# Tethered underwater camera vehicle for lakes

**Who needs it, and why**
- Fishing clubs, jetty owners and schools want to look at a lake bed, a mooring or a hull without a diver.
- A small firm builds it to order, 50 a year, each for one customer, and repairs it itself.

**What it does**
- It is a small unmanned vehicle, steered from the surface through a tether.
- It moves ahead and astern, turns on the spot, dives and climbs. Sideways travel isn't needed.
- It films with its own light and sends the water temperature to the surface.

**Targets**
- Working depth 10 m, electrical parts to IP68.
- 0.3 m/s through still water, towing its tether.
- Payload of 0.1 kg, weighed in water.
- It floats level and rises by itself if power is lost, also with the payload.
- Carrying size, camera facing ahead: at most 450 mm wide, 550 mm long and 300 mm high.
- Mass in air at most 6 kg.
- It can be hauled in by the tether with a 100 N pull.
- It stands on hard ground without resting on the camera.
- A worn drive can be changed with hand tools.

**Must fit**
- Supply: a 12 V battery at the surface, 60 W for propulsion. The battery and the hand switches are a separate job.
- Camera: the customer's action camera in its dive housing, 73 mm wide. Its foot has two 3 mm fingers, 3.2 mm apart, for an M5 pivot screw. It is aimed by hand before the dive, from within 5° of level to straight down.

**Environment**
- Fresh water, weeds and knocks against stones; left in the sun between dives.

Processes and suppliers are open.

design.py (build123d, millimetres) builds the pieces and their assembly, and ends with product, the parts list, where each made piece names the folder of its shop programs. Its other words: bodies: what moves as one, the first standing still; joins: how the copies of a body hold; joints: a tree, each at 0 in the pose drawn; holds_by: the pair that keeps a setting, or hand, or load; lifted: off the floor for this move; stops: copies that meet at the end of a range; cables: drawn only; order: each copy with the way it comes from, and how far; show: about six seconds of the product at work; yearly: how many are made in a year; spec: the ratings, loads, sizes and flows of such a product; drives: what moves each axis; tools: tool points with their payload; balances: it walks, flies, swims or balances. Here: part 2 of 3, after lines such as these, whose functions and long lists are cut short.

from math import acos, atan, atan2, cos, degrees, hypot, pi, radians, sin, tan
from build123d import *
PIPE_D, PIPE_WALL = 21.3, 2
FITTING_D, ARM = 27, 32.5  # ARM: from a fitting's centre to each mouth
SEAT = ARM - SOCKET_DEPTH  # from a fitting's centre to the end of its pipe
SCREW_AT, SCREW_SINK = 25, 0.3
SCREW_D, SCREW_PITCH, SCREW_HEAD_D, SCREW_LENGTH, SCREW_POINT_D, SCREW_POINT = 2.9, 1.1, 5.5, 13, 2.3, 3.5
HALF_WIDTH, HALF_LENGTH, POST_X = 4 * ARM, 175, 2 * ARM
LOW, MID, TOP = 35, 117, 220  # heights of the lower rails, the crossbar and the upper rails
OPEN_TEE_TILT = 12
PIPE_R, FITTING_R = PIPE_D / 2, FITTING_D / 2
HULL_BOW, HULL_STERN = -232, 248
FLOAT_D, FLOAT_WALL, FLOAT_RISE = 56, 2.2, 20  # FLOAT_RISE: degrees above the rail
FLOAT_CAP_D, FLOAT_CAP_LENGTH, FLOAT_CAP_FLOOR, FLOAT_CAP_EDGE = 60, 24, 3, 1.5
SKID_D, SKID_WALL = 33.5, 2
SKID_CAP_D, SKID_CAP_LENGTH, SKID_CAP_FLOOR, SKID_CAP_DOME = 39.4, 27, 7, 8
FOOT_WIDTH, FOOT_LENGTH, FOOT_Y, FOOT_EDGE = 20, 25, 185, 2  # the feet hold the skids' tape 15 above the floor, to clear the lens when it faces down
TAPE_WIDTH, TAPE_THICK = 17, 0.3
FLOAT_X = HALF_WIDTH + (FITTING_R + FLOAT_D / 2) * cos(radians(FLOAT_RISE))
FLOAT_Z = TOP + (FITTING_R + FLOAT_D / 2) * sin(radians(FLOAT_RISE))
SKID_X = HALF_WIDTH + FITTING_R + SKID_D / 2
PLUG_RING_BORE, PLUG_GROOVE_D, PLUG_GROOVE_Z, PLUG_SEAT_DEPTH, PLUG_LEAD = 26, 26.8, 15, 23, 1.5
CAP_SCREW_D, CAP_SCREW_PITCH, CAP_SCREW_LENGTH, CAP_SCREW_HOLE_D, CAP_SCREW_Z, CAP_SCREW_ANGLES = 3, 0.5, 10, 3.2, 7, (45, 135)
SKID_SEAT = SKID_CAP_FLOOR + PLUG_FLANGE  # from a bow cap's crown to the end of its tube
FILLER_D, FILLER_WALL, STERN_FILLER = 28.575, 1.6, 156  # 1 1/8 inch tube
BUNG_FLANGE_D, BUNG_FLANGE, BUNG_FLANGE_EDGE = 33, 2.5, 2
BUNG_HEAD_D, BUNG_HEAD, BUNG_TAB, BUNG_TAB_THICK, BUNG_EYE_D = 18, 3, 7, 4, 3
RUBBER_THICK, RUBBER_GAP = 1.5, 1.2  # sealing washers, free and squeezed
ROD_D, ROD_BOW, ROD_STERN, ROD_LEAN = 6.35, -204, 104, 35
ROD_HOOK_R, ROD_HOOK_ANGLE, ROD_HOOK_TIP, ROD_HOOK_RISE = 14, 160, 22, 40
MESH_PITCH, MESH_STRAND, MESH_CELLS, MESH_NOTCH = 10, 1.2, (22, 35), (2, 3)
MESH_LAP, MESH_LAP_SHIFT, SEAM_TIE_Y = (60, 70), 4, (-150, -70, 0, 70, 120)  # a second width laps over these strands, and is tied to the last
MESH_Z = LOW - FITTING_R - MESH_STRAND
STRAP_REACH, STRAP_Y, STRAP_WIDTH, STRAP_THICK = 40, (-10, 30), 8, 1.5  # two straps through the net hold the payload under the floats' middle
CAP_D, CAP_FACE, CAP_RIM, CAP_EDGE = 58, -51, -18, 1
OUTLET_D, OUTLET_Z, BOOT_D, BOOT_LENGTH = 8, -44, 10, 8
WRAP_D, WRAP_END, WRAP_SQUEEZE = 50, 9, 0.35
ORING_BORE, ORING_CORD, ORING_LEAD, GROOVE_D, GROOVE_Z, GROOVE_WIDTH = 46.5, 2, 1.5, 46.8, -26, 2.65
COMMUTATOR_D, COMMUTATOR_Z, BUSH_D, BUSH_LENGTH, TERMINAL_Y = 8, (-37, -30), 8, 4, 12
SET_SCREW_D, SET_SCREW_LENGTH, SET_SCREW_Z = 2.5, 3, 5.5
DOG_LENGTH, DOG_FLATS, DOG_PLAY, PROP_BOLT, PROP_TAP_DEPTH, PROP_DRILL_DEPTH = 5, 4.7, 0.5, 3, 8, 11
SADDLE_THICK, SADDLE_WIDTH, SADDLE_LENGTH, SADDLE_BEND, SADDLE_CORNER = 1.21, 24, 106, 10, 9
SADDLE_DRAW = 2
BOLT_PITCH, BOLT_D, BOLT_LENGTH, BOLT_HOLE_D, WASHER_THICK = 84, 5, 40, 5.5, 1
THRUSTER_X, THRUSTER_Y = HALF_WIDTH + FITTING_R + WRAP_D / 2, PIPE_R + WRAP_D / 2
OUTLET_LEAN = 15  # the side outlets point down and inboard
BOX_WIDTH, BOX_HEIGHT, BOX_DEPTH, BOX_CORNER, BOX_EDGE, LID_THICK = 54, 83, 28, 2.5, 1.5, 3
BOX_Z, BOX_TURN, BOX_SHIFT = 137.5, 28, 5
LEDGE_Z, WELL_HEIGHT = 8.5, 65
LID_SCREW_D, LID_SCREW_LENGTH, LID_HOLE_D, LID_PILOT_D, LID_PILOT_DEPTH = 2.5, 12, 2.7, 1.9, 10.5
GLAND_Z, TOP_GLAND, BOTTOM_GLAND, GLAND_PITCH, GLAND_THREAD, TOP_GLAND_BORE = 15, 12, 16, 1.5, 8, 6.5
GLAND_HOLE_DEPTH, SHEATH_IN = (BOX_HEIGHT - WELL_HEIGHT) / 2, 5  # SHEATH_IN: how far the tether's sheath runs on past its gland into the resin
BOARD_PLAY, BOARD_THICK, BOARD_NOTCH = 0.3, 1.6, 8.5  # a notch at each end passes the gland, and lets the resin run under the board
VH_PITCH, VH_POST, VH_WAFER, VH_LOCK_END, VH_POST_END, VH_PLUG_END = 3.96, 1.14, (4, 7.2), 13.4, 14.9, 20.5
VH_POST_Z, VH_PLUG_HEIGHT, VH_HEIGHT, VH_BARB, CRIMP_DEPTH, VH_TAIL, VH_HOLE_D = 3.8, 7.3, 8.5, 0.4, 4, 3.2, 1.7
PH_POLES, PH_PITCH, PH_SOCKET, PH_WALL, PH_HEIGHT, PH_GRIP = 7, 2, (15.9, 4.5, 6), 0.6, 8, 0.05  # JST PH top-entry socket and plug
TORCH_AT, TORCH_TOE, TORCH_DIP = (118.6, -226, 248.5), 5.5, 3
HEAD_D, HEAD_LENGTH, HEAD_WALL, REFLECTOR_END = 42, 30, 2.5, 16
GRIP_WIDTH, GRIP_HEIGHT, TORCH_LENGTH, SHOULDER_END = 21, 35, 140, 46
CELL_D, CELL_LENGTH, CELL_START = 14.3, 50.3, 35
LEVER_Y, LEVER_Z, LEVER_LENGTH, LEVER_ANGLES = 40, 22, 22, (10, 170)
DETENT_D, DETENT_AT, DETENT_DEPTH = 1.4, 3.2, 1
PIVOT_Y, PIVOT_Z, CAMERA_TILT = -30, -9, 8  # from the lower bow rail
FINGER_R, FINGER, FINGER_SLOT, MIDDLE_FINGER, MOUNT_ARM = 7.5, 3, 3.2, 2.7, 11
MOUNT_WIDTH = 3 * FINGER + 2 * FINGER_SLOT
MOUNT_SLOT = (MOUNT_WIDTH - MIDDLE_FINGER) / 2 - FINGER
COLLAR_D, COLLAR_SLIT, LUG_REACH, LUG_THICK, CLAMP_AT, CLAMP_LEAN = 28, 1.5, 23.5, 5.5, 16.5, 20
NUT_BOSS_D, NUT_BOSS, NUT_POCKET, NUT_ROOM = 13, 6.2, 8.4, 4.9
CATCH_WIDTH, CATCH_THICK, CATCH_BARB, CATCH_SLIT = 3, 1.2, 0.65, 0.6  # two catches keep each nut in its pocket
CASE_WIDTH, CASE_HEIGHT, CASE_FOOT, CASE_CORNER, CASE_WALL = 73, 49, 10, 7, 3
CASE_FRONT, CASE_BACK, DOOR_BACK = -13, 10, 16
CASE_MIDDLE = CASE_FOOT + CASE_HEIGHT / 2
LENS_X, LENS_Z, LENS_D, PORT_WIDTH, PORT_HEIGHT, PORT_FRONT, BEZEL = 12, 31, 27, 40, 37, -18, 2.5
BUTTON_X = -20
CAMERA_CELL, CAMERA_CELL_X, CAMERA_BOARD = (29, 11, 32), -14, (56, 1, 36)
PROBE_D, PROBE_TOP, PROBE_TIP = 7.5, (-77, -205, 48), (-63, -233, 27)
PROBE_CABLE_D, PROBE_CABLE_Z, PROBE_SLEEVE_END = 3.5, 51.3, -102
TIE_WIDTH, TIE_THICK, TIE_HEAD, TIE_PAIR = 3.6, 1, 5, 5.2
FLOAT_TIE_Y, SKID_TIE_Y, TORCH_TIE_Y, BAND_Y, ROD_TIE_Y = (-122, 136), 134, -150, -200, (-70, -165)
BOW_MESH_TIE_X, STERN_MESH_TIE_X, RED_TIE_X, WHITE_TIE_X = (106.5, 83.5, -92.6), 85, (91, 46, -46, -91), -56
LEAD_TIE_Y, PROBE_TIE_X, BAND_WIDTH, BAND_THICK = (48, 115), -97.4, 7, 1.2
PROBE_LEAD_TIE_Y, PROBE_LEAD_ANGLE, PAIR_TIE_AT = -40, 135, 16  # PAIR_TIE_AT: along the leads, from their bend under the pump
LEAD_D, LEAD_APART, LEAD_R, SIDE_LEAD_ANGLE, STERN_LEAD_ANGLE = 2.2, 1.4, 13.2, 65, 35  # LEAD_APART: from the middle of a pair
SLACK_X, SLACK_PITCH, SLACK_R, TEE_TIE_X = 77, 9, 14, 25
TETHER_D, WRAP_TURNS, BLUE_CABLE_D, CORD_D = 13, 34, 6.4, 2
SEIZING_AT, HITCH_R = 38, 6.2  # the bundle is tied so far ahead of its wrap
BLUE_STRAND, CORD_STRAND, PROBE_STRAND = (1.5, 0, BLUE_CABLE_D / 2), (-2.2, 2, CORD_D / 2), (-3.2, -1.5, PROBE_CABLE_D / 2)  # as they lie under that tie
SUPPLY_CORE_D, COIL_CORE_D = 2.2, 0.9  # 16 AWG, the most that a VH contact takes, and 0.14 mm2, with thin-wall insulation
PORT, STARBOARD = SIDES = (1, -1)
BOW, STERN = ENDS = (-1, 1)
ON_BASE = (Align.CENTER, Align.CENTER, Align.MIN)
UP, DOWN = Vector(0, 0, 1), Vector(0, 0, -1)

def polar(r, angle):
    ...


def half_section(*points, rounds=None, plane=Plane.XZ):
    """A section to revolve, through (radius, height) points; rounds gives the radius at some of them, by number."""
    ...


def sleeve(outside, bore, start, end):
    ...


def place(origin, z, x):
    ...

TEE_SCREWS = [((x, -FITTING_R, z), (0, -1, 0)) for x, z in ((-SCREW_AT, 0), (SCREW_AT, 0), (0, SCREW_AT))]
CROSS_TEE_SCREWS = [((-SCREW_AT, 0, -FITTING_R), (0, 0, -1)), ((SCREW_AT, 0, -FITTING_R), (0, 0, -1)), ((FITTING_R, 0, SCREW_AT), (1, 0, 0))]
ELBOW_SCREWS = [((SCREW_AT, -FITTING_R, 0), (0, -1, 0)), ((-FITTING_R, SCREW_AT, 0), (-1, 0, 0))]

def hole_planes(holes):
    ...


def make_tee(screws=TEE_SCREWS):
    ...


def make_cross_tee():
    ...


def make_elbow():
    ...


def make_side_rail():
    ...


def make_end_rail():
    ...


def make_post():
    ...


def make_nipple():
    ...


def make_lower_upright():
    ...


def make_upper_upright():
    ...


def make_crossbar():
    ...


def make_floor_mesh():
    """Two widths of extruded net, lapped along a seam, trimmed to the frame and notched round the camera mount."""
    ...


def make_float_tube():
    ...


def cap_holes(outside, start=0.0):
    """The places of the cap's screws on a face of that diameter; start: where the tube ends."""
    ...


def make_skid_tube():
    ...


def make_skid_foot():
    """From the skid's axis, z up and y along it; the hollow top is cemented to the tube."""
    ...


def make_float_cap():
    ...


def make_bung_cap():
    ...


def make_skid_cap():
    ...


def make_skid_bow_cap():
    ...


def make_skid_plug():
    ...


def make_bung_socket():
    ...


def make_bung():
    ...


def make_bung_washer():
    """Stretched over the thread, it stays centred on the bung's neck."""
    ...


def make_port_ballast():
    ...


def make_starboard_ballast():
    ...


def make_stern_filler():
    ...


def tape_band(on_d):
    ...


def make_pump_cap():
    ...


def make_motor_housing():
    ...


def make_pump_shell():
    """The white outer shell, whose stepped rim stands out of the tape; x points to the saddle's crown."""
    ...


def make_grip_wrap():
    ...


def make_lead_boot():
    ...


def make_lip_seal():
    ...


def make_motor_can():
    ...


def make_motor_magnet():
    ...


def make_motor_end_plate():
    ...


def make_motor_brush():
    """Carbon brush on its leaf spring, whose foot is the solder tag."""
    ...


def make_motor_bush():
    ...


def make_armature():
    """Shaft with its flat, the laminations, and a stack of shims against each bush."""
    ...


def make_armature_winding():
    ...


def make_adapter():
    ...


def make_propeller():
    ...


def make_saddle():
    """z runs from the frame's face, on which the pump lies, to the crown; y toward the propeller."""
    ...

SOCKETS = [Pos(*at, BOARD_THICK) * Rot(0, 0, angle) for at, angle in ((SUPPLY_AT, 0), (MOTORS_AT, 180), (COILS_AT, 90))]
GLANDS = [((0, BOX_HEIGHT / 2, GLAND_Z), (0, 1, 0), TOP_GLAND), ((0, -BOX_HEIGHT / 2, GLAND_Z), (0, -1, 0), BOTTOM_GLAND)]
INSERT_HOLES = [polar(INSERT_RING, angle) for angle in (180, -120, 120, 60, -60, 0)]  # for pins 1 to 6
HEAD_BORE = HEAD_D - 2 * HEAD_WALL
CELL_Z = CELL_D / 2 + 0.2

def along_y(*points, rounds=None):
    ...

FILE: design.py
def make_torch_head():
    r, bore = HEAD_D / 2, HEAD_BORE / 2
    with BuildPart() as head:
        revolve(along_y((0, 1), (bore - 1, 1), (bore - 1, 0), (r, 0), (r, HEAD_LENGTH), (bore, HEAD_LENGTH), (bore, 3), (0, 3), rounds={3: 1.5}), Axis.Y)
        with Locations(Location((0, 9, 0), (90, 0, 0))):
            with PolarLocations(r + 3.4, 12):
                Sphere(4, mode=Mode.SUBTRACT)
    return head.part


def make_torch_reflector():
    r = HEAD_BORE / 2
    with BuildPart() as reflector:
        revolve(along_y((r - 1.5, 3), (r, 3), (r, HEAD_LENGTH - 8), (r - 1, HEAD_LENGTH - 8), (r - 1, 7), (r - 5, 12), (6, REFLECTOR_END), (4, REFLECTOR_END), (r - 6, 11)), Axis.Y)
    return reflector.part


def make_torch_led():
    with BuildPart() as led:
        revolve(along_y((0, REFLECTOR_END - 5), (3.5, REFLECTOR_END - 5), (3.5, REFLECTOR_END), (10, REFLECTOR_END), (10, REFLECTOR_END + 1.6), (0, REFLECTOR_END + 1.6), rounds={1: 3}), Axis.Y)
    return led.part


def make_torch_driver():
    """Carries the LED, the reed switch and the contacts of the cells."""
    with BuildPart() as driver:
        revolve(along_y((0, REFLECTOR_END + 1.6), (10, REFLECTOR_END + 1.6), (10, HEAD_LENGTH - 4), (HEAD_BORE / 2 - 2, HEAD_LENGTH - 4), (HEAD_BORE / 2 - 2, HEAD_LENGTH), (0, HEAD_LENGTH)), Axis.Y)
        with BuildSketch(Plane.XZ.offset(-HEAD_LENGTH)):
            SlotOverall(24, 10, rotation=90)
        extrude(amount=HEAD_LENGTH - CELL_START)
    return driver.part


def lever_stem():
    """Snaps into the body and carries the magnet that closes the reed switch."""
    with BuildPart() as stem:
        revolve(half_section((0, 0), (1.5, 0), (1.5, -3), (2.3, -3), (1.5, -5), (0, -5)), Axis.Z)
    return stem.part


def make_torch_body():
    r, neck = HEAD_D / 2, HEAD_BORE / 2
    with BuildPart() as body:
        with BuildSketch(Plane.XZ.offset(-HEAD_LENGTH)):
            SlotOverall(GRIP_HEIGHT, GRIP_WIDTH, rotation=90)
        extrude(amount=HEAD_LENGTH - TORCH_LENGTH)
        fillet(body.edges().group_by(Axis.Y)[-1], 7)
        with BuildSketch():
            with BuildLine():
                Polyline((r, HEAD_LENGTH + 3), (r, HEAD_LENGTH), (neck, HEAD_LENGTH), (neck, HEAD_LENGTH - 8), (0, HEAD_LENGTH - 8), (0, SHOULDER_END), (9, SHOULDER_END))
                RadiusArc((9, SHOULDER_END), (r, HEAD_LENGTH + 3), 15)
            make_face()
        revolve(axis=Axis.Y)
        with Locations((0, LEVER_Y, 0)):
            Cylinder(4.5, LEVER_Z, align=ON_BASE)
        with Locations((0, LEVER_Y, LEVER_Z)):
            add(lever_stem(), mode=Mode.SUBTRACT)
            with Locations(*[polar(DETENT_AT, angle) for angle in LEVER_ANGLES]):
                Cylinder(DETENT_D / 2, 2 * DETENT_DEPTH, mode=Mode.SUBTRACT)
        with BuildSketch(Plane.XZ):
            Circle(neck - 2)
        extrude(amount=-HEAD_LENGTH, mode=Mode.SUBTRACT)
        with BuildSketch(Plane.XZ):
            SlotOverall(2 * CELL_Z + CELL_D + 0.2, CELL_D + 0.2, rotation=90)
        extrude(amount=-CELL_START - 2 * CELL_LENGTH, mode=Mode.SUBTRACT)
    return body.part


def make_torch_cells():
    """Two AA cells, end to end."""
    r = CELL_D / 2
    outline = [(x, y + k * CELL_LENGTH) for k in (0, 1) for x, y in ((2.5, 0), (2.5, 1.2), (r, 1.2), (r, CELL_LENGTH))]
    with BuildPart() as cells:  # two separate cells that the user changes
        revolve(along_y((0, 0), *outline, (0, 2 * CELL_LENGTH)), Axis.Y)
    return cells.part


def make_torch_lever():
    with BuildPart() as lever:
        Cylinder(4.5, 5.5, align=ON_BASE)
        with BuildSketch(Plane.XZ):
            with Locations((LEVER_LENGTH / 2, 3)):
                Trapezoid(7, LEVER_LENGTH, 84, rotation=90)
        extrude(amount=2, both=True)
        fillet(lever.edges().filter_by(Axis.Y).group_by(Axis.X)[-1], 2)
        add(lever_stem())
        with Locations((DETENT_AT, 0)):
            Cylinder(DETENT_D / 2, 2 * DETENT_DEPTH)
    return lever.part


# ---------------------------------------------------------------- camera (a bought unit) and its mount
def facing(y):
    """A sketch plane across the camera; a positive extrusion goes forward."""
    return Plane.XZ.offset(-y)


ROOM_FRONT, ROOM_BACK, BODY_INSET = CASE_FRONT + 2, DOOR_BACK - 2, CASE_WALL + 1.2
BUTTONS = [place((BUTTON_X, CASE_FRONT, LENS_Z + 1), (0, -1, 0), (1, 0, 0)), place((BUTTON_X, -2, CASE_FOOT + CASE_HEIGHT), UP, (1, 0, 0)),
           *[place((-CASE_WIDTH / 2, 0, CASE_MIDDLE + z), (-1, 0, 0), UP) for z in (-7, 7)]]
BEZEL_SCREWS = [(LENS_X + s * x, LENS_Z + e * z) for x, z in ((9, 15.5), (17.3, 7.5)) for s in SIDES for e in ENDS]


def case_outline(y, inset=0.0):
    with BuildSketch(facing(y)) as outline:
        with Locations((0, CASE_MIDDLE)):
            RectangleRounded(CASE_WIDTH - 2 * inset, CASE_HEIGHT - 2 * inset, CASE_CORNER - inset)
    return outline.sketch


def make_camera_case():
    with BuildPart() as case:
        extrude(case_outline(CASE_BACK), CASE_BACK - CASE_FRONT)
        fillet(case.edges().group_by(Axis.Y)[0], 2.5)
        with BuildSketch(facing(CASE_FRONT + 3)):
            with Locations((LENS_X, LENS_Z)):
                RectangleRounded(PORT_WIDTH, PORT_HEIGHT, 6)
        extrude(amount=CASE_FRONT + 3 - PORT_FRONT)
        with Locations(*BUTTONS):
            Cylinder(6, 2.5, align=ON_BASE)
            Cylinder(2, 6, mode=Mode.SUBTRACT)
        extrude(case_outline(CASE_BACK, CASE_WALL), CASE_BACK - ROOM_FRONT, mode=Mode.SUBTRACT)
        with BuildSketch(facing(ROOM_FRONT)):
            with Locations((LENS_X, LENS_Z)):
                Circle(LENS_D / 2)
        extrude(amount=ROOM_FRONT - PORT_FRONT - 1, mode=Mode.SUBTRACT)
        with BuildSketch(*[Plane.YZ.offset(s * (FINGER + FINGER_SLOT) / 2) for s in SIDES]):
            Circle(FINGER_R)
            Rectangle(2 * FINGER_R, CASE_FOOT + 1, align=(Align.CENTER, Align.MIN))
            Circle(BOLT_D / 2 + 0.1, mode=Mode.SUBTRACT)
        extrude(amount=FINGER / 2, both=True)
    return case.part


def make_camera_door():
    with BuildPart() as door:
        extrude(case_outline(DOOR_BACK), DOOR_BACK - CASE_BACK)
        fillet(door.edges().group_by(Axis.Y)[-1], 2)
        extrude(case_outline(ROOM_BACK, CASE_WALL), ROOM_BACK - CASE_BACK, mode=Mode.SUBTRACT)
    return door.part


def make_camera_seal():
    with BuildPart() as seal:
        extrude(case_outline(CASE_BACK + 2, CASE_WALL), 4)
        extrude(case_outline(CASE_BACK + 2, CASE_WALL + 1), 4, mode=Mode.SUBTRACT)
    return seal.part


def make_camera_board():
    with BuildPart() as board:
        with Locations((0, ROOM_BACK - 6, CASE_FOOT + BODY_INSET)):
            Box(*CAMERA_BOARD, align=(Align.CENTER, Align.MIN, Align.MIN))
    return board.part


def make_camera_cell():
    with BuildPart() as cell:
        with Locations((CAMERA_CELL_X, ROOM_BACK - 6, CASE_FOOT + BODY_INSET)):
            Box(*CAMERA_CELL, align=(Align.CENTER, Align.MAX, Align.MIN))
    return cell.part


def make_camera_body():
    with BuildPart() as body:
        extrude(case_outline(ROOM_BACK, BODY_INSET), ROOM_BACK - ROOM_FRONT - 1)
        with BuildSketch(facing(ROOM_FRONT + 1)):
            with Locations((LENS_X, LENS_Z)):
                Circle(LENS_D / 2 - 2.5)
        extrude(amount=ROOM_FRONT - PORT_FRONT - 0.5)
        with Locations((LENS_X, PORT_FRONT - 7, LENS_Z)):
            Sphere(11.5, mode=Mode.SUBTRACT)
        add([make_camera_board(), make_camera_cell()], mode=Mode.SUBTRACT)
    return body.part


def make_camera_face():
    with BuildPart() as face:
        extrude(case_outline(ROOM_FRONT + 1, BODY_INSET), 1)
        with Locations(facing(ROOM_FRONT)):
            with Locations((LENS_X, LENS_Z)):
                Hole(LENS_D / 2 - 2.5)
    return face.part


def make_lens_frame():
    with BuildPart() as frame:
        with BuildSketch(facing(PORT_FRONT)):
            with Locations((LENS_X, LENS_Z)):
                RectangleRounded(PORT_WIDTH, PORT_HEIGHT, 6)
                Circle(LENS_D / 2 + 1.5, mode=Mode.SUBTRACT)
            with Locations(*BEZEL_SCREWS):
                Circle(1.4, mode=Mode.SUBTRACT)
        extrude(amount=BEZEL)
    return frame.part


def make_lens_ring():
    return sleeve(LENS_D + 3, LENS_D - 1, 0, BEZEL - 1)


def make_lens_screw():
    with BuildPart() as screw:
        Cylinder(1.4, BEZEL - 0.3, align=ON_BASE)
        with Locations((0, 0, BEZEL - 0.3)):
            Box(1.8, 0.4, 1, mode=Mode.SUBTRACT)
            Box(0.4, 1.8, 1, mode=Mode.SUBTRACT)
    return screw.part


def make_camera_button():
    with BuildPart() as button:
        revolve(half_section((0, -2), (2, -2), (2, 2.5), (4.8, 2.5), (4.8, 7), (0, 7), rounds={4: 1.5}), Axis.Z)
    return button.part


def make_camera_latch():
    top = CASE_FOOT + CASE_HEIGHT
    with BuildPart() as latch:
        with BuildSketch(Plane.XY.offset(top)) as plan:
            Polygon((-28, DOOR_BACK + 2), (-28, 6), (-12, 6), (-12, CASE_FRONT + 1), (27, CASE_FRONT + 1), (27, DOOR_BACK + 2), align=None)
            fillet(plan.vertices(), 1.5)
        extrude(amount=5)
        with Locations((0, DOOR_BACK, top)):
            Box(52, 2, 5, align=(Align.CENTER, Align.MIN, Align.MAX))
        with BuildSketch(Plane.YZ.offset(-12)) as lip:  # the front lip, which hooks over the case
            Polygon((CASE_FRONT + 1, top + 5), (CASE_FRONT - 2.5, top + 5), (CASE_FRONT - 2.5, top - 5), (CASE_FRONT, top - 5), (CASE_FRONT, top), (CASE_FRONT + 1, top), align=None)
            fillet(lip.vertices().group_by(Axis.X)[0], 2)
        extrude(amount=39, dir=(1, 0, 0))
        with Locations(*[(x, CASE_FRONT - 2, top) for x in (-5, 21)]):  # the knuckles of the lever's hinge
            Box(1, 2, 12, mode=Mode.SUBTRACT)
        with BuildSketch(Plane.XY.offset(top + 5)):  # the gap round the lever, and its catch
            with Locations((8, -3.5)):
                Rectangle(27, 19)
            with Locations((8, -5.5)):
                Rectangle(25, 17, mode=Mode.SUBTRACT)
            with Locations((8, -4)):
                Rectangle(14, 7)
        extrude(amount=-2, mode=Mode.SUBTRACT)
    return latch.part


CLAMP_HOLE, PIVOT_HOLE = Rot(-CLAMP_LEAN, 0, 0) * Pos(0, CLAMP_AT, 0), Pos(0, PIVOT_Y, PIVOT_Z) * Rot(0, 90, 0)
HEAD_SEATS, NUT_SEATS = ([at * turn * Pos(0, 0, half) for at, half in ((CLAMP_HOLE, LUG_THICK + COLLAR_SLIT / 2), (PIVOT_HOLE, MOUNT_WIDTH / 2))] for turn in (Rot(0, 0, 0), Rot(180, 0, 90)))


def nut_pocket():
    """A hexagonal pocket, two of whose walls are slit free as barbed catches."""
    flat = NUT_POCKET / 2
    with BuildPart() as pocket:
        with BuildSketch():
            RegularPolygon(flat, 6, major_radius=False)
            with GridLocations(CATCH_WIDTH + CATCH_SLIT, 0, 2, 1):
                Rectangle(CATCH_SLIT, NUT_BOSS_D)
            with GridLocations(0, 2 * (flat + CATCH_THICK + 1), 1, 2):
                Rectangle(CATCH_WIDTH, 2)
        extrude(amount=10)
        with BuildSketch(Plane.YZ):
            Polygon((flat - CATCH_BARB, NUT_ROOM), (flat, NUT_ROOM), (flat, NUT_BOSS), (flat - CATCH_BARB, NUT_ROOM + 0.3), align=None)
            mirror(about=Plane.YZ)
        extrude(amount=CATCH_WIDTH / 2, both=True, mode=Mode.SUBTRACT)
    return pocket.part


def make_camera_mount():
    """A slit collar on the rail, with three fingers; x is the rail's axis."""
    reach, way = hypot(PIVOT_Y, PIVOT_Z), degrees(atan2(PIVOT_Z, PIVOT_Y))
    with BuildPart() as mount:
        with BuildSketch(Plane.YZ):
            Circle(COLLAR_D / 2)
            Rectangle(reach, MOUNT_ARM, rotation=way, align=(Align.MIN, Align.CENTER))
            Rectangle(LUG_REACH, 2 * LUG_THICK + COLLAR_SLIT, rotation=-CLAMP_LEAN, align=(Align.MIN, Align.CENTER))
            with Locations((PIVOT_Y, PIVOT_Z)):
                Circle(FINGER_R)
                Circle(BOLT_HOLE_D / 2, mode=Mode.SUBTRACT)
            Circle(PIPE_R, mode=Mode.SUBTRACT)
            Rectangle(LUG_REACH + 1, COLLAR_SLIT, rotation=-CLAMP_LEAN, align=(Align.MIN, Align.CENTER), mode=Mode.SUBTRACT)
        extrude(amount=MOUNT_WIDTH / 2, both=True)
        with Locations(*[(s * (MIDDLE_FINGER + MOUNT_SLOT) / 2, PIVOT_Y, PIVOT_Z) for s in SIDES]):
            Cylinder(13.5, MOUNT_SLOT, rotation=(0, 90, 0), mode=Mode.SUBTRACT)
        with Locations(*NUT_SEATS):
            Cylinder(NUT_BOSS_D / 2, NUT_BOSS, align=ON_BASE)
            add(nut_pocket(), mode=Mode.SUBTRACT)
        with Locations(HEAD_SEATS[0]):
            Cylinder(5, 10, align=ON_BASE, mode=Mode.SUBTRACT)
            Hole(BOLT_HOLE_D / 2)
    return mount.part


def thumbscrew(shank, stem):
    with BuildPart() as screw:
        revolve(half_section((0, -shank), (BOLT_D / 2, -shank), (BOLT_D / 2, 0), (4.5, 0), (4.5, stem), (6, stem + 12), (0, stem + 12)), Axis.Z)
        with BuildSketch(Plane.XZ):
            Polygon((0, stem - 2), (4, stem - 2), (9.5, stem + 5), (9.5, stem + 12), (0, stem + 12), align=None)
        wing = extrude(amount=1.5, both=True, mode=Mode.PRIVATE)
        with PolarLocations(0, 4):
            add(wing)
    return screw.part


def make_probe():
    length = (Vector(PROBE_TIP) - Vector(PROBE_TOP)).length
    with BuildPart() as probe:
        revolve(half_section((0, 0), (PROBE_D / 2, 0), (PROBE_D / 2, length), (0, length), rounds={2: 1}), Axis.Z)
    return probe.part


def make_probe_sleeve():
    """The first length of the probe's cable, by which it is tied to the rail; from the probe's top."""
    back = (Vector(PROBE_TOP) - Vector(PROBE_TIP)).normalized()
    on_rail = [Vector(x, -HALF_LENGTH, PROBE_CABLE_Z) - Vector(PROBE_TOP) for x in (PROBE_TIE_X + 11, PROBE_SLEEVE_END)]
    with BuildPart() as part:
        with BuildLine():
            FilletPolyline((0, 0, 0), back * 12, *on_rail, radius=5)
        with BuildSketch(Plane((0, 0, 0), z_dir=back)):
            Circle(PROBE_CABLE_D / 2)
        sweep()
    return part.part


# ---------------------------------------------------------------- cable ties, as they lie when drawn tight
def girdle(rounds, grow):
    """The taut outline round circles (x, y, radius), which are listed anticlockwise."""
    ways = [degrees(atan2(b[1] - a[1], b[0] - a[0]) - acos((a[2] - b[2]) / hypot(b[0] - a[0], b[1] - a[1]))) for a, b in zip(rounds, rounds[1:] + rounds[:1])]
    with BuildSketch() as outline:
        with BuildLine():
            arcs = [CenterArc((x, y), r + grow, ways[k - 1], (ways[k] - ways[k - 1]) % 360) for k, (x, y, r) in enumerate(rounds)]
            for a, b in zip(arcs, arcs[1:] + arcs[:1]):
                Line(a @ 1, b @ 0)
        make_face()
    return outline.sketch


def tie_head(on, angle, tail):
    x, y, r = on
    with BuildPart() as head:
        with Locations(Pos(x, y) * Rot(0, 0, angle) * Pos(r + TIE_THICK / 2, 0)):
            Box(4.5, TIE_HEAD, TIE_HEAD, align=(Align.MIN, Align.CENTER, Align.CENTER))
            Box(4.5 + tail, TIE_THICK, TIE_WIDTH, align=(Align.MIN, Align.CENTER, Align.CENTER))
    return head.part


def tie(rounds, head=None, tail=2, width=TIE_WIDTH, thick=TIE_THICK):
    with BuildPart() as part:
        with BuildSketch():
            add(girdle(rounds, thick))
            add(girdle(rounds, 0), mode=Mode.SUBTRACT)
        extrude(amount=width / 2, both=True)
        if head:
            add(tie_head(rounds[head[0]], head[1], tail))
    return part.part


# circles as seen along a side rail, from its axis, x outboard
RAIL, FITTING = (0, 0, PIPE_R), (0, 0, FITTING_R)
FLOAT = (FLOAT_X - HALF_WIDTH, FLOAT_Z - TOP, FLOAT_D / 2)
SKID = (SKID_X - HALF_WIDTH, 0, SKID_D / 2)
STRAND_R = MESH_STRAND * 0.71
STRAND_Z = MESH_Z + MESH_STRAND / 2 - LOW
TORCHES = [Pos(s * TORCH_AT[0], *TORCH_AT[1:]) * Rot(0, 0, -s * TORCH_TOE) * Rot(TORCH_DIP, 0, 0) for s in SIDES]
# the rod lies on the skid's tape at the bow and on its tube at the stern
ROD_RISE = ((SKID_CAP_D + ROD_D) / 2 + TAPE_THICK, (SKID_D + ROD_D) / 2)
ROD_ON_CAP = HULL_BOW + SKID_CAP_LENGTH


def rod_round(y):
    x, z = polar(ROD_RISE[0] + (ROD_RISE[1] - ROD_RISE[0]) * (y - ROD_ON_CAP) / (ROD_STERN - ROD_ON_CAP), 90 + ROD_LEAN)
    return SKID[0] + x, z, ROD_D / 2 + 0.05


def torch_round(y, lift, r):
    at = (TORCHES[0] * Pos(0, y - TORCH_AT[1], lift)).position
    return at.X - HALF_WIDTH, at.Z - TOP, r


def make_float_tie():
    """Two ties, head to tail, in a figure of eight round float and rail."""
    with BuildPart() as part:
        with BuildSketch():
            Rectangle(hypot(*FLOAT[:2]), 9, rotation=FLOAT_RISE, align=(Align.MIN, Align.CENTER))
            for x, y, r in (RAIL, FLOAT):
                with Locations((x, y)):
                    Circle(r + TIE_THICK)
                    Circle(r, mode=Mode.SUBTRACT)
        extrude(amount=TIE_WIDTH / 2, both=True)
        add(tie_head(RAIL, 190, 7))
        add(tie_head(RAIL, 85, 0))
    return part.part


def make_torch_tie():
    """Two ties, head to tail, round float, torch and elbow."""
    lift, r = (GRIP_HEIGHT - GRIP_WIDTH) / 2, GRIP_WIDTH / 2 + 0.2
    with BuildPart() as part:
        add(tie([FLOAT, torch_round(TORCH_TIE_Y, lift, r), torch_round(TORCH_TIE_Y, -lift, r), FITTING], (0, 50), tail=7))
        add(tie_head(FITTING, 205, 12))
    return part.part


def make_torch_band():
    return tie([FLOAT, torch_round(BAND_Y, 0, HEAD_D / 2 + 0.2)], width=BAND_WIDTH, thick=BAND_THICK)


def make_skid_tie():
    return tie([RAIL, SKID], (0, 215))


def make_rod_and_skid_tie():
    x, z, r = rod_round(-SKID_TIE_Y - TIE_PAIR)
    return tie([RAIL, SKID, (x, z, r)], (0, 215))


def make_rod_tie(y):
    return tie([SKID, rod_round(y)], (0, 85), tail=8)


def make_side_mesh_tie():
    return tie([RAIL, (MESH_CELLS[0] * MESH_PITCH / 2 - HALF_WIDTH, STRAND_Z, STRAND_R)], (1, 135))


def make_end_mesh_tie(on, head=-35):
    return tie([on, (0, STRAND_Z, STRAND_R)], (0, head))


def make_lead_tie():
    return tie([RAIL, (LEAD_R, 0, LEAD_D + 0.8)], (0, 75))


def make_probe_tie():
    """Holds the probe's cable on top of the rail, and the mesh below it."""
    return tie([(0, PROBE_CABLE_Z - LOW, PROBE_CABLE_D / 2), FITTING, (0, STRAND_Z, STRAND_R), FITTING], (1, 160))


POST = (BOX_SHIFT, -BOX_DEPTH - LID_THICK - PIPE_R, PIPE_R)  # as seen from above the box


def make_box_tie():
    x, far, back = BOX_WIDTH / 2 - 0.3, 0.3 - BOX_DEPTH - LID_THICK, BOX_WIDTH / 2 - BOX_EDGE
    return tie([(back, -BOX_EDGE, BOX_EDGE), (-back, -BOX_EDGE, BOX_EDGE), (-x, far, 0.45), POST, (x, far, 0.45)], (1, 170), tail=1)


def make_tether_tie():
    return tie([BLUE_STRAND, CORD_STRAND, PROBE_STRAND], (0, 50), tail=1)


def make_lead_pair_tie():
    return tie([(s * LEAD_APART, 0, LEAD_D / 2) for s in SIDES], (1, 150), tail=3, width=2.5)


def make_seam_tie():
    return tie([(s * MESH_LAP_SHIFT / 2, 0, STRAND_R) for s in SIDES], (0, 70), tail=1, width=2.5)


def make_payload_strap():
    """As it lies when empty, round the net's strands."""
    return tie([(s * STRAP_REACH, 0, STRAND_R) for s in SIDES], width=STRAP_WIDTH, thick=STRAP_THICK)


def make_gland_tie():
    return tie([(0, -GLAND_Z, 8.4), POST], (0, 160), tail=1, width=2.5)


# ---------------------------------------------------------------- standard parts
def hexagon(flats, height, start=0.0):
    corner = flats / 2 / cos(radians(30))
    with BuildPart() as part:
        with BuildSketch(Plane.XY.offset(start)):
            RegularPolygon(corner, 6)
        extrude(amount=height)
        revolve(half_section((0, start), (flats / 2 - 0.1, start), (corner + 0.2, start + 0.5), (corner + 0.2, start + height - 0.5), (flats / 2 - 0.1, start + height), (0, start + height)), Axis.Z, mode=Mode.INTERSECT)
    return part.part


def hex_bolt(d, length, flats, head):
    with BuildPart() as bolt:
        add(hexagon(flats, head))
        revolve(half_section((0, 0), (d / 2, 0), (d / 2, 0.12 * d - length), (0.38 * d, -length), (0, -length)), Axis.Z)
    return bolt.part


def hex_nut(d, flats, height):
    with BuildPart() as nut:
        add(hexagon(flats, height))
        Hole(d / 2)
    return nut.part


def make_lock_nut():
    with BuildPart() as nut:
        add(hexagon(8, 4.7))
        with Locations((0, 0, 4.7)):
            Cone(3.75, 3.2, 1.5, align=ON_BASE)
        Hole(BOLT_D / 2)
    return nut.part


def cross_screw(outline, top):
    with BuildPart() as screw:
        revolve(half_section(*outline), Axis.Z)
        with Locations((0, 0, top)):
            Box(2.6, 0.6, 1.6, mode=Mode.SUBTRACT)
            Box(0.6, 2.6, 1.6, mode=Mode.SUBTRACT)
    return screw.part


def make_frame_screw():
    r, head, point = SCREW_D / 2, SCREW_HEAD_D / 2, SCREW_POINT_D / 2
    return cross_screw([(0, 0), (head, 0), (r, r - head), (r, SCREW_POINT - SCREW_LENGTH), (point, SCREW_POINT - SCREW_LENGTH - 0.3), (point, 0.8 - SCREW_LENGTH), (0, -SCREW_LENGTH)], 0)

def make_cap_screw():
    r, head = CAP_SCREW_D / 2, SCREW_HEAD_D / 2
    return cross_screw([(0, 0), (head, 0), (r, r - head), (r, 0.3 - CAP_SCREW_LENGTH), (r - 0.3, -CAP_SCREW_LENGTH), (0, -CAP_SCREW_LENGTH)], 0)


def make_lid_screw():
    r = LID_SCREW_D / 2
    return cross_screw([(0, 0), (LID_SCREW_D, 0), (r, -r), (r, 3 - LID_SCREW_LENGTH), (0.1, -LID_SCREW_LENGTH), (0, -LID_SCREW_LENGTH)], 0)


def make_set_screw():
    r = SET_SCREW_D / 2
    with BuildPart() as screw:
        revolve(half_section((0, 0), (r, 0), (r, 0.3 - SET_SCREW_LENGTH), (r - 0.3, -SET_SCREW_LENGTH), (0, -SET_SCREW_LENGTH)), Axis.Z)
        with BuildSketch():
            RegularPolygon(0.65, 6, major_radius=False)
        extrude(amount=-1.2, mode=Mode.SUBTRACT)
    return screw.part


def o_ring(bore):
    with BuildPart() as ring:
        Torus((bore + ORING_CORD) / 2, ORING_CORD / 2)
    return ring.part


# ---------------------------------------------------------------- places
def across(s):
    return Vector(s, 0, 0)


def fore_aft(e):
    return Vector(0, e, 0)


def tee_at(origin, branch, screw_face):
    return place(origin, branch, Vector(branch).cross(screw_face))


def pipe_at(centre, way, screw_face):
    """A pipe that leaves the fitting at centre."""
    return place(Vector(centre) + way * SEAT, way, screw_face)


CORNERS = [(s, e, z) for z in (LOW, TOP) for e in ENDS for s in SIDES]
ELBOWS = [place((s * HALF_WIDTH, e * HALF_LENGTH, z), UP * s * e, across(-s)) for s, e, z in CORNERS]
OPEN_TEE = Pos(0, -HALF_LENGTH, TOP) * Rot(-OPEN_TEE_TILT, 0, 0) * tee_at((0, 0, 0), fore_aft(BOW), DOWN)
TEES = [tee for z, way in ((LOW, UP), (TOP, DOWN)) for tee in (
    *[tee_at((s * POST_X, -HALF_LENGTH, z), way, fore_aft(BOW)) for s in SIDES],
    tee_at((0, HALF_LENGTH, z), way, fore_aft(STERN)),
    *[tee_at((s * HALF_WIDTH, 0, z), way, across(s)) for s in SIDES])] + [OPEN_TEE]
CROSS_TEES = [place((s * HALF_WIDTH, 0, MID), across(-s), UP) for s in SIDES]
SIDE_RAILS = [pipe_at((s * HALF_WIDTH, 0, z), fore_aft(e), across(s)) for s, e, z in CORNERS]
END_RAILS = [pipe_at((-POST_X, -HALF_LENGTH, LOW), across(PORT), fore_aft(BOW)), *[pipe_at((0, HALF_LENGTH, z), across(s), fore_aft(STERN)) for z in (LOW, TOP) for s in SIDES]]
NIPPLES = [pipe_at((s * POST_X, -HALF_LENGTH, z), across(s * way), fore_aft(BOW)) for z, way in ((LOW, 1), (TOP, 1), (TOP, -1)) for s in SIDES]
POSTS = [*[pipe_at((s * POST_X, -HALF_LENGTH, LOW), UP, fore_aft(BOW)) for s in SIDES], pipe_at((0, HALF_LENGTH, LOW), UP, fore_aft(STERN))]
LOWER_UPRIGHTS, UPPER_UPRIGHTS = ([pipe_at((s * HALF_WIDTH, 0, z), UP, across(s)) for s in SIDES] for z in (LOW, MID))
CROSSBAR = pipe_at((-HALF_WIDTH, 0, MID), across(PORT), UP)
FRAME_SCREWS = [at * hole.location * Pos(0, 0, -SCREW_SINK) for fittings, holes in ((ELBOWS, ELBOW_SCREWS), (TEES, TEE_SCREWS), (CROSS_TEES, CROSS_TEE_SCREWS)) for at in fittings
                for hole in hole_planes(holes[:2] if at is OPEN_TEE else holes)]
RAIL_TAPES = [place((s * x, e * HALF_LENGTH, TOP), across(s), UP) for e, x in ((BOW, ARM - TAPE_WIDTH - 1), (STERN, ARM + 0.5)) for s in SIDES]


def hull_ends(x, z):
    """Port bow, port stern, starboard bow, starboard stern; z points into the tube."""
    return [place((s * x, y, z), fore_aft(-e), UP) for s in SIDES for e, y in zip(ENDS, (HULL_BOW, HULL_STERN))]


FLOAT_ENDS, SKID_ENDS = hull_ends(FLOAT_X, FLOAT_Z), hull_ends(SKID_X, LOW)
SKID_BOWS = [at * Pos(0, 0, SKID_SEAT) * Rot(0, 0, turn) for at, turn in zip(SKID_ENDS[::2], (0, 180))]  # their screws face outboard
SKID_STERNS = [at * Pos(0, 0, SKID_CAP_FLOOR) for at in SKID_ENDS[1::2]]
SKID_FEET = [Pos(s * SKID_X, e * FOOT_Y, LOW) for s in SIDES for e in ENDS]
CAP_SCREWS = [at * hole.location * Pos(0, 0, -SCREW_SINK) for at in SKID_BOWS for hole in hole_planes(cap_holes(SKID_CAP_D))]
BUNG = FLOAT_ENDS[2] * Pos(0, 0, -BUNG_FLANGE - RUBBER_GAP) * Rot(0, 0, 60)
ROD_ENDS = [Vector(-HALF_WIDTH - rod_round(y)[0], y, LOW + rod_round(y)[1]) for y in (ROD_STERN, ROD_BOW)]
ROD_WAY = (ROD_ENDS[1] - ROD_ENDS[0]).normalized()
ROD = place(ROD_ENDS[0], ROD_WAY.cross(Vector(-cos(radians(ROD_HOOK_RISE)), 0, sin(radians(ROD_HOOK_RISE)))), ROD_WAY)

SHAFTS = ["port", "starboard", "vertical"]
THRUSTERS = [*[place((s * THRUSTER_X, 0, MID), fore_aft(STERN), (-s * sin(radians(OUTLET_LEAN)), 0, -cos(radians(OUTLET_LEAN)))) for s in SIDES], place((0, THRUSTER_Y, MID), UP, fore_aft(STERN))]
ROTORS = [at * Rot(0, 0, angle) for at, angle in zip(THRUSTERS, (-23, 23, 100))]
SADDLES = [place(at.position - out * WRAP_D / 2, out, at.z_axis.direction.cross(out)) for at, out in zip(THRUSTERS, (across(PORT), across(STARBOARD), fore_aft(STERN)))]
SHELLS = [place(at.position, at.z_axis.direction, saddle.z_axis.direction) for at, saddle in zip(THRUSTERS, SADDLES)]
# each saddle bolt has a washer outside the ear and one behind the pipe; z points away from the joint
EARS = [at * Pos(e * BOLT_PITCH / 2, 0, 0) for at in SADDLES for e in ENDS]
EAR_FACES = [at * Pos(0, 0, SADDLE_DRAW + SADDLE_THICK) for at in EARS]
PIPE_FACES = [at * Pos(0, 0, -PIPE_D - (FITTING_R - PIPE_R) * (k < 4)) * Rot(180, 0, 0) for k, at in enumerate(EARS)]
HEAD_FACES, NUT_FACES = EAR_FACES[:4] + PIPE_FACES[4:], PIPE_FACES[:4] + EAR_FACES[4:]

BOX_PLAN = Pos(0, HALF_LENGTH, 0) * Rot(0, 0, BOX_TURN) * Pos(-POST[0], -POST[1], 0)
BOX = BOX_PLAN * Pos(0, 0, BOX_Z) * Rot(90, 0, 0)
BOARD = BOX * Pos(0, 0, LEDGE_Z)
SUPPLY_SOCKET, MOTOR_SOCKET, COIL_SOCKET = (BOARD * at for at in SOCKETS)
GLAND_PLACES = [BOX * place(at, way, (1, 0, 0)) * Pos(0, 0, RUBBER_GAP) for at, way, _ in GLANDS]

MOUNT = Pos(0, -HALF_LENGTH, LOW)
PIVOT = MOUNT * Pos(0, PIVOT_Y, PIVOT_Z)
CAMERA = PIVOT * Rot(CAMERA_TILT, 0, 0)
THUMBSCREWS, THUMB_NUTS = [MOUNT * at for at in HEAD_SEATS], [MOUNT * at for at in NUT_SEATS]


def round_side(s, y, z, angle=0):
    """A tie round a side rail, its x outboard."""
    return place((s * HALF_WIDTH, y, z), fore_aft(-s), across(s)) * Rot(0, 0, angle)


def round_end(e, x, angle=0):
    return place((x, e * HALF_LENGTH, LOW), across(e), fore_aft(e)) * Rot(0, 0, angle)


PAIR = (-TIE_PAIR / 2, TIE_PAIR / 2)
FLOAT_TIES = [round_side(s, y + dy, TOP) for s in SIDES for y in FLOAT_TIE_Y for dy in PAIR]
SKID_TIES = [round_side(s, e * SKID_TIE_Y + dy, LOW) for s in SIDES for e in ENDS[::-1] for dy in PAIR]
RED_TIES = [*[round_end(STERN, x, STERN_LEAD_ANGLE) for x in RED_TIE_X], *[round_side(PORT, y, LOW, SIDE_LEAD_ANGLE) for y in LEAD_TIE_Y]]
WHITE_TIES = [round_end(STERN, WHITE_TIE_X, STERN_LEAD_ANGLE), *[round_side(STARBOARD, y, LOW, SIDE_LEAD_ANGLE) for y in LEAD_TIE_Y], round_side(STARBOARD, PROBE_LEAD_TIE_Y, LOW, PROBE_LEAD_ANGLE)]
SEAM_TIES = [place((MESH_LAP[-1] + MESH_LAP_SHIFT / 2, y, LOW + STRAND_Z), fore_aft(BOW), across(PORT)) for y in SEAM_TIE_Y]
STRAPS = [place((0, y, LOW + STRAND_Z), fore_aft(BOW), across(PORT)) for y in STRAP_Y]


# ---------------------------------------------------------------- wiring
def point(at, x, y, z):
    return (at * Pos(x, y, z)).position


def cable(d, finish, marks):
    return {"d": d, "finish": finish, "through": [["frame", [round(v, 2) for v in at], [round(v, 3) for v in way]] for at, way in marks]}


def laid(corners, radius):
    """Points and directions along straight stretches whose corners are rounded."""
    corners = [Vector(c) for c in corners]
    legs = [b - a for a, b in zip(corners, corners[1:])]
    marks = [(corners[0], legs[0].normalized())]
    for corner, before, after in zip(corners[1:], legs, legs[1:]):
        back = min(radius * tan(radians(before.get_angle(after)) / 2), before.length / 2, after.length / 2)
        for at, way in ((corner - before.normalized() * back, before), (corner + after.normalized() * back, after)):
            if (at - marks[-1][0]).length > 0.5:
                marks.append((at, way.normalized()))
    return marks + [(corners[-1], legs[-1].normalized())]


def side_way(s):
    """A side thruster's pair of leads, as (middle, the way that they lie apart): down to the side rail, aft, and along the stern rail, with their slack once round it."""
    (x, z), (y, low) = polar(LEAD_R, SIDE_LEAD_ANGLE), polar(LEAD_R, STERN_LEAD_ANGLE)
    on_side, on_stern = (-s * z, 0, x), (0, -low, y)
    rounds = [polar(SLACK_R, STERN_LEAD_ANGLE + 60 * k) for k in range(7)]
    slack = [((s * (SLACK_X - SLACK_PITCH * k / 6), HALF_LENGTH + aft, LOW + up), Vector(on_stern) * (k % 6 == 0) + across(s) * LEAD_R) for k, (aft, up) in enumerate(rounds)]
    outer, inner = (((s * at, HALF_LENGTH + y, LOW + low), on_stern) for at in (93, 41))
    return [((s * 151, 10, 63), (-s, 0, 0)), *[((s * (HALF_WIDTH + x), at, LOW + z), on_side) for at in (38, 121)], ((s * 132, 133, 52), (-s, 0, 0)), ((s * 108, 183, 54), (-s, -1, 0)),
            outer, *slack, inner, *([((12, 203, 40), (0, 0, 1))] if s == PORT else [])]


LEAD_WAYS = [side_way(PORT), side_way(STARBOARD), [((14, 135, 59), (-1, 0, 0)), ((19, 170, 54), (-1, 0, 0)), ((17, 200, 53), (-1, -1, 0))]]
LEAD_PINS, LEAD_DROP = [(5, 6), (1, 2), (3, 4)], [(49, 59), (52, 46), (48, 40)]  # for each motor, red and black


def pair_tie_place(motor):
    """On a side thruster's leads, where they run aft from under the pump."""
    bend = point(THRUSTERS[motor], LEAD_BEND_R, 0, OUTLET_Z)
    way = (Vector(LEAD_WAYS[motor][0][0]) - bend).normalized()
    return place(bend + way * PAIR_TIE_AT, way, UP.cross(way))


LEAD_BEND_R = CAP_D / 2 + BOOT_LENGTH + 12
LEAD_PAIR_TIES = [pair_tie_place(motor) for motor in range(2)]


def into_plug(socket, x):
    return [(point(socket, x, VH_PLUG_END - depth, VH_POST_Z), -socket.y_axis.direction) for depth in (0, CRIMP_DEPTH)]


def motor_lead(motor, pole):
    """On every motor the red lead goes to the same brush and to the odd pin, so all three shafts turn the same way."""
    at, pin = THRUSTERS[motor], LEAD_PINS[motor][pole]
    side = 1 - 2 * pole
    in_pump = [point(at, r, side * off, OUTLET_Z) for r, off in ((1.6, TERMINAL_Y), (7.5, TERMINAL_Y), (19.5, LEAD_APART), (LEAD_BEND_R, LEAD_APART))]
    in_tie = [point(tied_at, side * LEAD_APART, 0, 0) for tied_at in LEAD_PAIR_TIES[motor:motor + 1]]
    on_frame = [Vector(middle) + Vector(way).normalized() * side * LEAD_APART * (*SIDES, 1)[motor] for middle, way in LEAD_WAYS[motor]]
    in_gland = [point(GLAND_PLACES[1], *INSERT_HOLES[pin - 1], z) for z in (LEAD_DROP[motor][pole], -GLAND_THREAD)]
    return cable(LEAD_D, ("#c8241c rubber", "black rubber")[pole], laid(in_pump + in_tie + on_frame + in_gland, 5 * LEAD_D) + into_plug(MOTOR_SOCKET, (3.5 - pin) * VH_PITCH))


SHEATH_END = BOX_HEIGHT / 2 + RUBBER_GAP - GLAND_THREAD - SHEATH_IN
# where the cores lie in the blue cable: across the box, and toward its lid
SUPPLY_CORES, COIL_CORES = [(1.1, -0.65), (-1.1, -0.65)], [(-1.8, 0.75), (-0.9, 0.9), (-0.45, 1.7), (0, 0.45), (0.45, 1.7), (0.9, 0.9), (1.8, 0.75)]


def supply_core(pole):
    x, z = SUPPLY_CORES[pole]
    return cable(SUPPLY_CORE_D, ("#c8241c rubber", "black rubber")[pole], [(point(BOX, x, SHEATH_END, GLAND_Z + z), DOWN), *into_plug(SUPPLY_SOCKET, (0.5 - pole) * VH_PITCH)])


def coil_core(k):
    """It rises over the supply plug, fans out beside its neighbours and comes down into its own. The first is the feed."""
    (x, z), place_in_row, arch = COIL_CORES[k], k - PH_POLES // 2, PH_HEIGHT + 3
    return cable(COIL_CORE_D, "white rubber" if k else "#c8241c rubber", laid([
        *[point(BOX, x, SHEATH_END - y, GLAND_Z + z) for y in (0, 2.7)], point(BOARD, 1.2 * place_in_row, SHEATH_END - 6.3, BOARD_THICK + arch),
        *[point(COIL_SOCKET, place_in_row * PH_PITCH, 0, h) for h in (arch, PH_HEIGHT - CRIMP_DEPTH)]], 3.3 * COIL_CORE_D))


TETHER = Spline((140, 250, 83), (190, 232, 57), (228, 186, 17), (252, 158, 10), (283, 126, 9), (318, 112, 14), (343, 72, 32), (357, 32, 22), (372, -20, 9), (392, -85, 9), tangents=[(1, 0, 0), (0.3, -1, 0)])
SEIZING = place(TETHER @ 0 - (TETHER % 0) * SEIZING_AT, TETHER % 0, UP)  # the tie round the bundle; z runs toward the wrap


def through(points):
    """Points and directions along a smooth curve."""
    return [(at, (points[min(k + 1, len(points) - 1)] - points[max(k - 1, 0)]).normalized()) for k, at in enumerate(points)]


def into_tether(strand):
    return [point(SEIZING, *strand[:2], z) for z in (-30, SEIZING_AT + 8)]


def hitch(angles, heights):
    """Turns of the cord round the bundle, from one angle and height on it to another."""
    steps = round((angles[1] - angles[0]) / 60)
    return [point(SEIZING, *polar(HITCH_R, angles[0] + (angles[1] - angles[0]) * k / steps), heights[0] + (heights[1] - heights[0]) * k / steps) for k in range(steps + 1)]


def wound_on_tether(turns, proud):
    spots = [k / (4 * turns) for k in range(4 * turns + 1)]
    return [TETHER @ t + (TETHER % t).cross(UP).normalized().rotate(Axis((0, 0, 0), TETHER % t), 360 * turns * t) * (TETHER_D / 2 + proud) for t in spots]


# The tow cord takes the tether's pull. It is knotted round the stern post and its tee, and hitched to the bundle on both sides of a cable tie, which
# it also passes under. Its 0.13 m come taut first whichever way the tether leads, and the loop from there to the gland then still has 55 mm of slack.
POST_TURN = [(s * (PIPE_R + 1.3), HALF_LENGTH + e * (PIPE_R + 1.3), LOW + ARM + 2) for s, e in ((1, 1), (1, -1), (-1, -1), (-1, 1))]
TEE_TURN = [(-18 - k / 2, HALF_LENGTH + polar(FITTING_R + 7, 90 * k - 45)[0], max(LOW + polar(FITTING_R + 7, 90 * k - 45)[1], 3)) for k in range(4, -1, -1)]
HITCHES = [*hitch((240, 840), (-13, -6)), *[point(SEIZING, *CORD_STRAND[:2], z) for z in (-2, 2)], *hitch((180, 780), (6, 12)), *hitch((840, 1110), (15, SEIZING_AT - 4))]
TOW_CORD = laid([(-8, 198, 48), *POST_TURN, *TEE_TURN, (-8, 208, 47), *HITCHES[:2]], 12)[:-2] + through(HITCHES + wound_on_tether(9, 0.5))[1:]

# Supply: one rail, 12 V from the battery at the surface behind its 10 A fuse; 5 A with all three motors at work.
#   It comes down the two 16 AWG cores of the blue cable (0.41 ohm out and back over 15 m) to the 10 A plug J1. Pulling the battery's plug stops everything.
# Coil feed: 12 V, 0.1 A at most, taken from that rail on the board through the fuse F4 (0.25 A held, tripping from 0.5 A) and the diode D13,
#   which blocks a reversed battery. It goes up one 0.14 mm2 core from J3.1 to the switches at the surface, and down six more to the coils, 17 mA each.
#   The switches have no other supply, so a short on any thin core trips F4. The nine cores lay up to 4.8 mm, under a PUR sheath of 0.8.
# Starboard motor: relays K1 and K2, coil cores on J3.2 and J3.3, fuse F1, red and black leads on J2.1 and J2.2.
# Vertical motor: relays K3 and K4, coil cores on J3.4 and J3.6, fuse F2, red and black leads on J2.3 and J2.4.
# Port motor: relays K5 and K6, coil cores on J3.5 and J3.7, fuse F3, red and black leads on J2.5 and J2.6.
#   D1 to D6 lie across the coils. The 15 V suppressors D7 to D12, from each common contact to minus, take over the motor's current when a contact opens.
#   One relay of a pair runs its motor ahead, the other astern; at rest both leads lie on minus. There are no brakes, encoders or fans.
#   A motor (2.1 ohm, 0.027 N m/A) takes 1.7 A for 0.04 N m at 3000 rpm, and leaves 8 W as heat. Jammed, it takes 4.2 to 4.6 A behind the tether.
#   F1 to F3 hold 2 A and trip from 3.5 A; they reset by themselves once the switch is let go, so nothing in the box is ever changed.
# Probe: the two cores of the yellow cable go straight to the surface. Torches and camera run on their own cells.
cables = [
    *[motor_lead(motor, pole) for motor in range(3) for pole in range(2)],
    *[supply_core(pole) for pole in range(2)],
    *[coil_core(k) for k in range(PH_POLES)],
    cable(BLUE_CABLE_D, "#2a62c8 rubber", laid([point(BOX, 0, SHEATH_END, GLAND_Z), point(GLAND_PLACES[0], 0, 0, 43), (-42, 236, 217), (-42, 248, 135), (-34, 250, 37), *into_tether(BLUE_STRAND)], 26)),
    cable(PROBE_CABLE_D, "#e6d21e rubber", laid([*[(PROBE_SLEEVE_END - x, -HALF_LENGTH, PROBE_CABLE_Z) for x in (0, 16)], (-116, -140, 54), (-120, -80, 45), (-120, PROBE_LEAD_TIE_Y, 45), (-112, 0, 51), (-114, 70, 45), (-108, 150, 45),
                                       (-62, 156, 41), (-36, 165, 55), (-34, 198, 53), (-24, 222, 18), (66, 244, 18), *into_tether(PROBE_STRAND)], 25)),
    # the tether is these cables in a spiral wrap, with a 4 x 10 strip of closed-cell foam that floats their 35 g a metre; it is 15 m long and runs on to the control box at the surface
    cable(TETHER_D, "black rubber", [(TETHER @ (k / 16), TETHER % (k / 16)) for k in range(17)]),
    cable(1.2, "black rubber", through(wound_on_tether(WRAP_TURNS, -0.2))),  # the wrap's edge
    cable(CORD_D, "#f07a1e rubber", TOW_CORD),  # braided polyester, 0.8 kN
    *[cable(2.2, "black rubber", laid([point(BUNG, 0, 0, -BUNG_HEAD - BUNG_TAB / 2), point(BUNG, 9 * side, 0, -BUNG_HEAD - BUNG_TAB / 2), *path], 7)) for side, path in (
        (-1, [(-199, -244, 217), (-196, -234, 203), (-187, -229, 195), (-185, -222, 150), (-180, -217, 116)]),
        (1, [(-164, -252, 237), (-196, -249, 215), (-193, -237, 201), (-183, -230, 194), (-182, -223, 140)]))],
]

if __name__ == "__main__":
    elbow, tee, cross_tee, frame_screw = make_elbow(), make_tee(), make_cross_tee(), make_frame_screw()
    side_rail, end_rail, post, nipple = make_side_rail(), make_end_rail(), make_post(), make_nipple()
    lower_upright, upper_upright = make_lower_upright(), make_upper_upright()
    float_tube, float_cap, skid_tube, skid_cap = make_float_tube(), make_float_cap(), make_skid_tube(), make_skid_cap()
    skid_plug, plug_ring, stern_filler = make_skid_plug(), o_ring(PLUG_RING_BORE), make_stern_filler()
    bow_cap, cap_screw = make_skid_bow_cap(), make_cap_screw()
    float_tape, skid_tape, bow_tape, stern_tape = (tape_band(d) for d in (FLOAT_CAP_D, SKID_CAP_D, FITTING_D, PIPE_D))
    housing, pump_cap, shell, wrap, boot = make_motor_housing(), make_pump_cap(), make_pump_shell(), make_grip_wrap(), make_lead_boot()
    lip_seal, pump_ring = make_lip_seal(), o_ring(ORING_BORE)
    can, magnet, end_plate, brush, bush = make_motor_can(), make_motor_magnet(), make_motor_end_plate(), make_motor_brush(), make_motor_bush()
    armature, winding, adapter, set_screw, propeller = make_armature(), make_armature_winding(), make_adapter(), make_set_screw(), make_propeller()
    prop_bolt, prop_washer = hex_bolt(PROP_BOLT, 20, 5.5, 2), sleeve(7, 3.2, 0, 0.5)
    saddle = make_saddle()
    bolt, nut, washer = hex_bolt(BOLT_D, BOLT_LENGTH, 8, 3.5), hex_nut(BOLT_D, 8, 4.7), sleeve(10, 5.3, 0, WASHER_THICK)
    lock_nut, lid_screw = make_lock_nut(), make_lid_screw()
    button, lens_screw = make_camera_button(), make_lens_screw()
    torch_body, torch_head, reflector, led = make_torch_body(), make_torch_head(), make_torch_reflector(), make_torch_led()
    driver, cells, lever = make_torch_driver(), make_torch_cells(), make_torch_lever()
    float_tie, skid_tie, rod_and_skid_tie, torch_tie, torch_band = make_float_tie(), make_skid_tie(), make_rod_and_skid_tie(), make_torch_tie(), make_torch_band()
    side_mesh_tie, bow_mesh_tie, stern_mesh_tie = make_side_mesh_tie(), make_end_mesh_tie(FITTING), make_end_mesh_tie(RAIL)
    lead_tie, box_tie, lead_pair_tie, seam_tie = make_lead_tie(), make_box_tie(), make_lead_pair_tie(), make_seam_tie()
    skid_foot, payload_strap = make_skid_foot(), make_payload_strap()
    squeeze = (RUBBER_THICK - RUBBER_GAP) / 2
    assembly = Compound(children=[
        *[at * elbow for at in ELBOWS],  # Elbow
        *[at * tee for at in TEES],  # Tee
        *[at * cross_tee for at in CROSS_TEES],  # Cross tee
        *[at * side_rail for at in SIDE_RAILS],  # Side rail
        *[at * end_rail for at in END_RAILS],  # End rail
        *[at * post for at in POSTS],  # Post
        *[at * nipple for at in NIPPLES],  # Nipple
        *[at * lower_upright for at in LOWER_UPRIGHTS],  # Lower upright
        *[at * upper_upright for at in UPPER_UPRIGHTS],  # Upper upright
        CROSSBAR * make_crossbar(),  # Crossbar-1
        *[at * frame_screw for at in FRAME_SCREWS],  # Frame screw
        *[at * bow_tape for at in RAIL_TAPES[:2]],  # Bow tape
        *[at * stern_tape for at in RAIL_TAPES[2:]],  # Stern tape
        Pos(0, 0, MESH_Z) * make_floor_mesh(),  # Floor mesh-1
        *[at * Pos(0, 0, FLOAT_CAP_FLOOR) * float_tube for at in FLOAT_ENDS[::2]],  # Float tube
        *[FLOAT_ENDS[k] * float_cap for k in (0, 1, 3)],  # Float cap
        FLOAT_ENDS[2] * make_bung_cap(),  # Bung cap-1
        FLOAT_ENDS[2] * make_bung_socket(),  # Bung socket-1
        BUNG * Pos(0, 0, -squeeze) * make_bung_washer(),  # Bung washer-1
        BUNG * make_bung(),  # Bung-1
        *[at * Pos(0, 0, FLOAT_CAP_EDGE) * float_tape for at in FLOAT_ENDS],  # Float tape
        *[at * skid_tube for at in SKID_BOWS],  # Skid tube
        *[at * skid_foot for at in SKID_FEET],  # Skid foot
        *[at * skid_cap for at in SKID_ENDS[1::2]],  # Skid cap
        *[at * Pos(0, 0, -SKID_SEAT) * bow_cap for at in SKID_BOWS],  # Skid bow cap
        *[at * cap_screw for at in CAP_SCREWS],  # Cap screw
        *[at * skid_plug for at in SKID_BOWS],  # Skid plug
        *[at * Pos(0, 0, PLUG_GROOVE_Z + GROOVE_WIDTH / 2) * plug_ring for at in SKID_BOWS],  # Plug O-ring
        SKID_STERNS[0] * Pos(0, 0, STERN_FILLER) * make_port_ballast(),  # Port ballast-1
        SKID_STERNS[1] * Pos(0, 0, STERN_FILLER) * make_starboard_ballast(),  # Starboard ballast-1
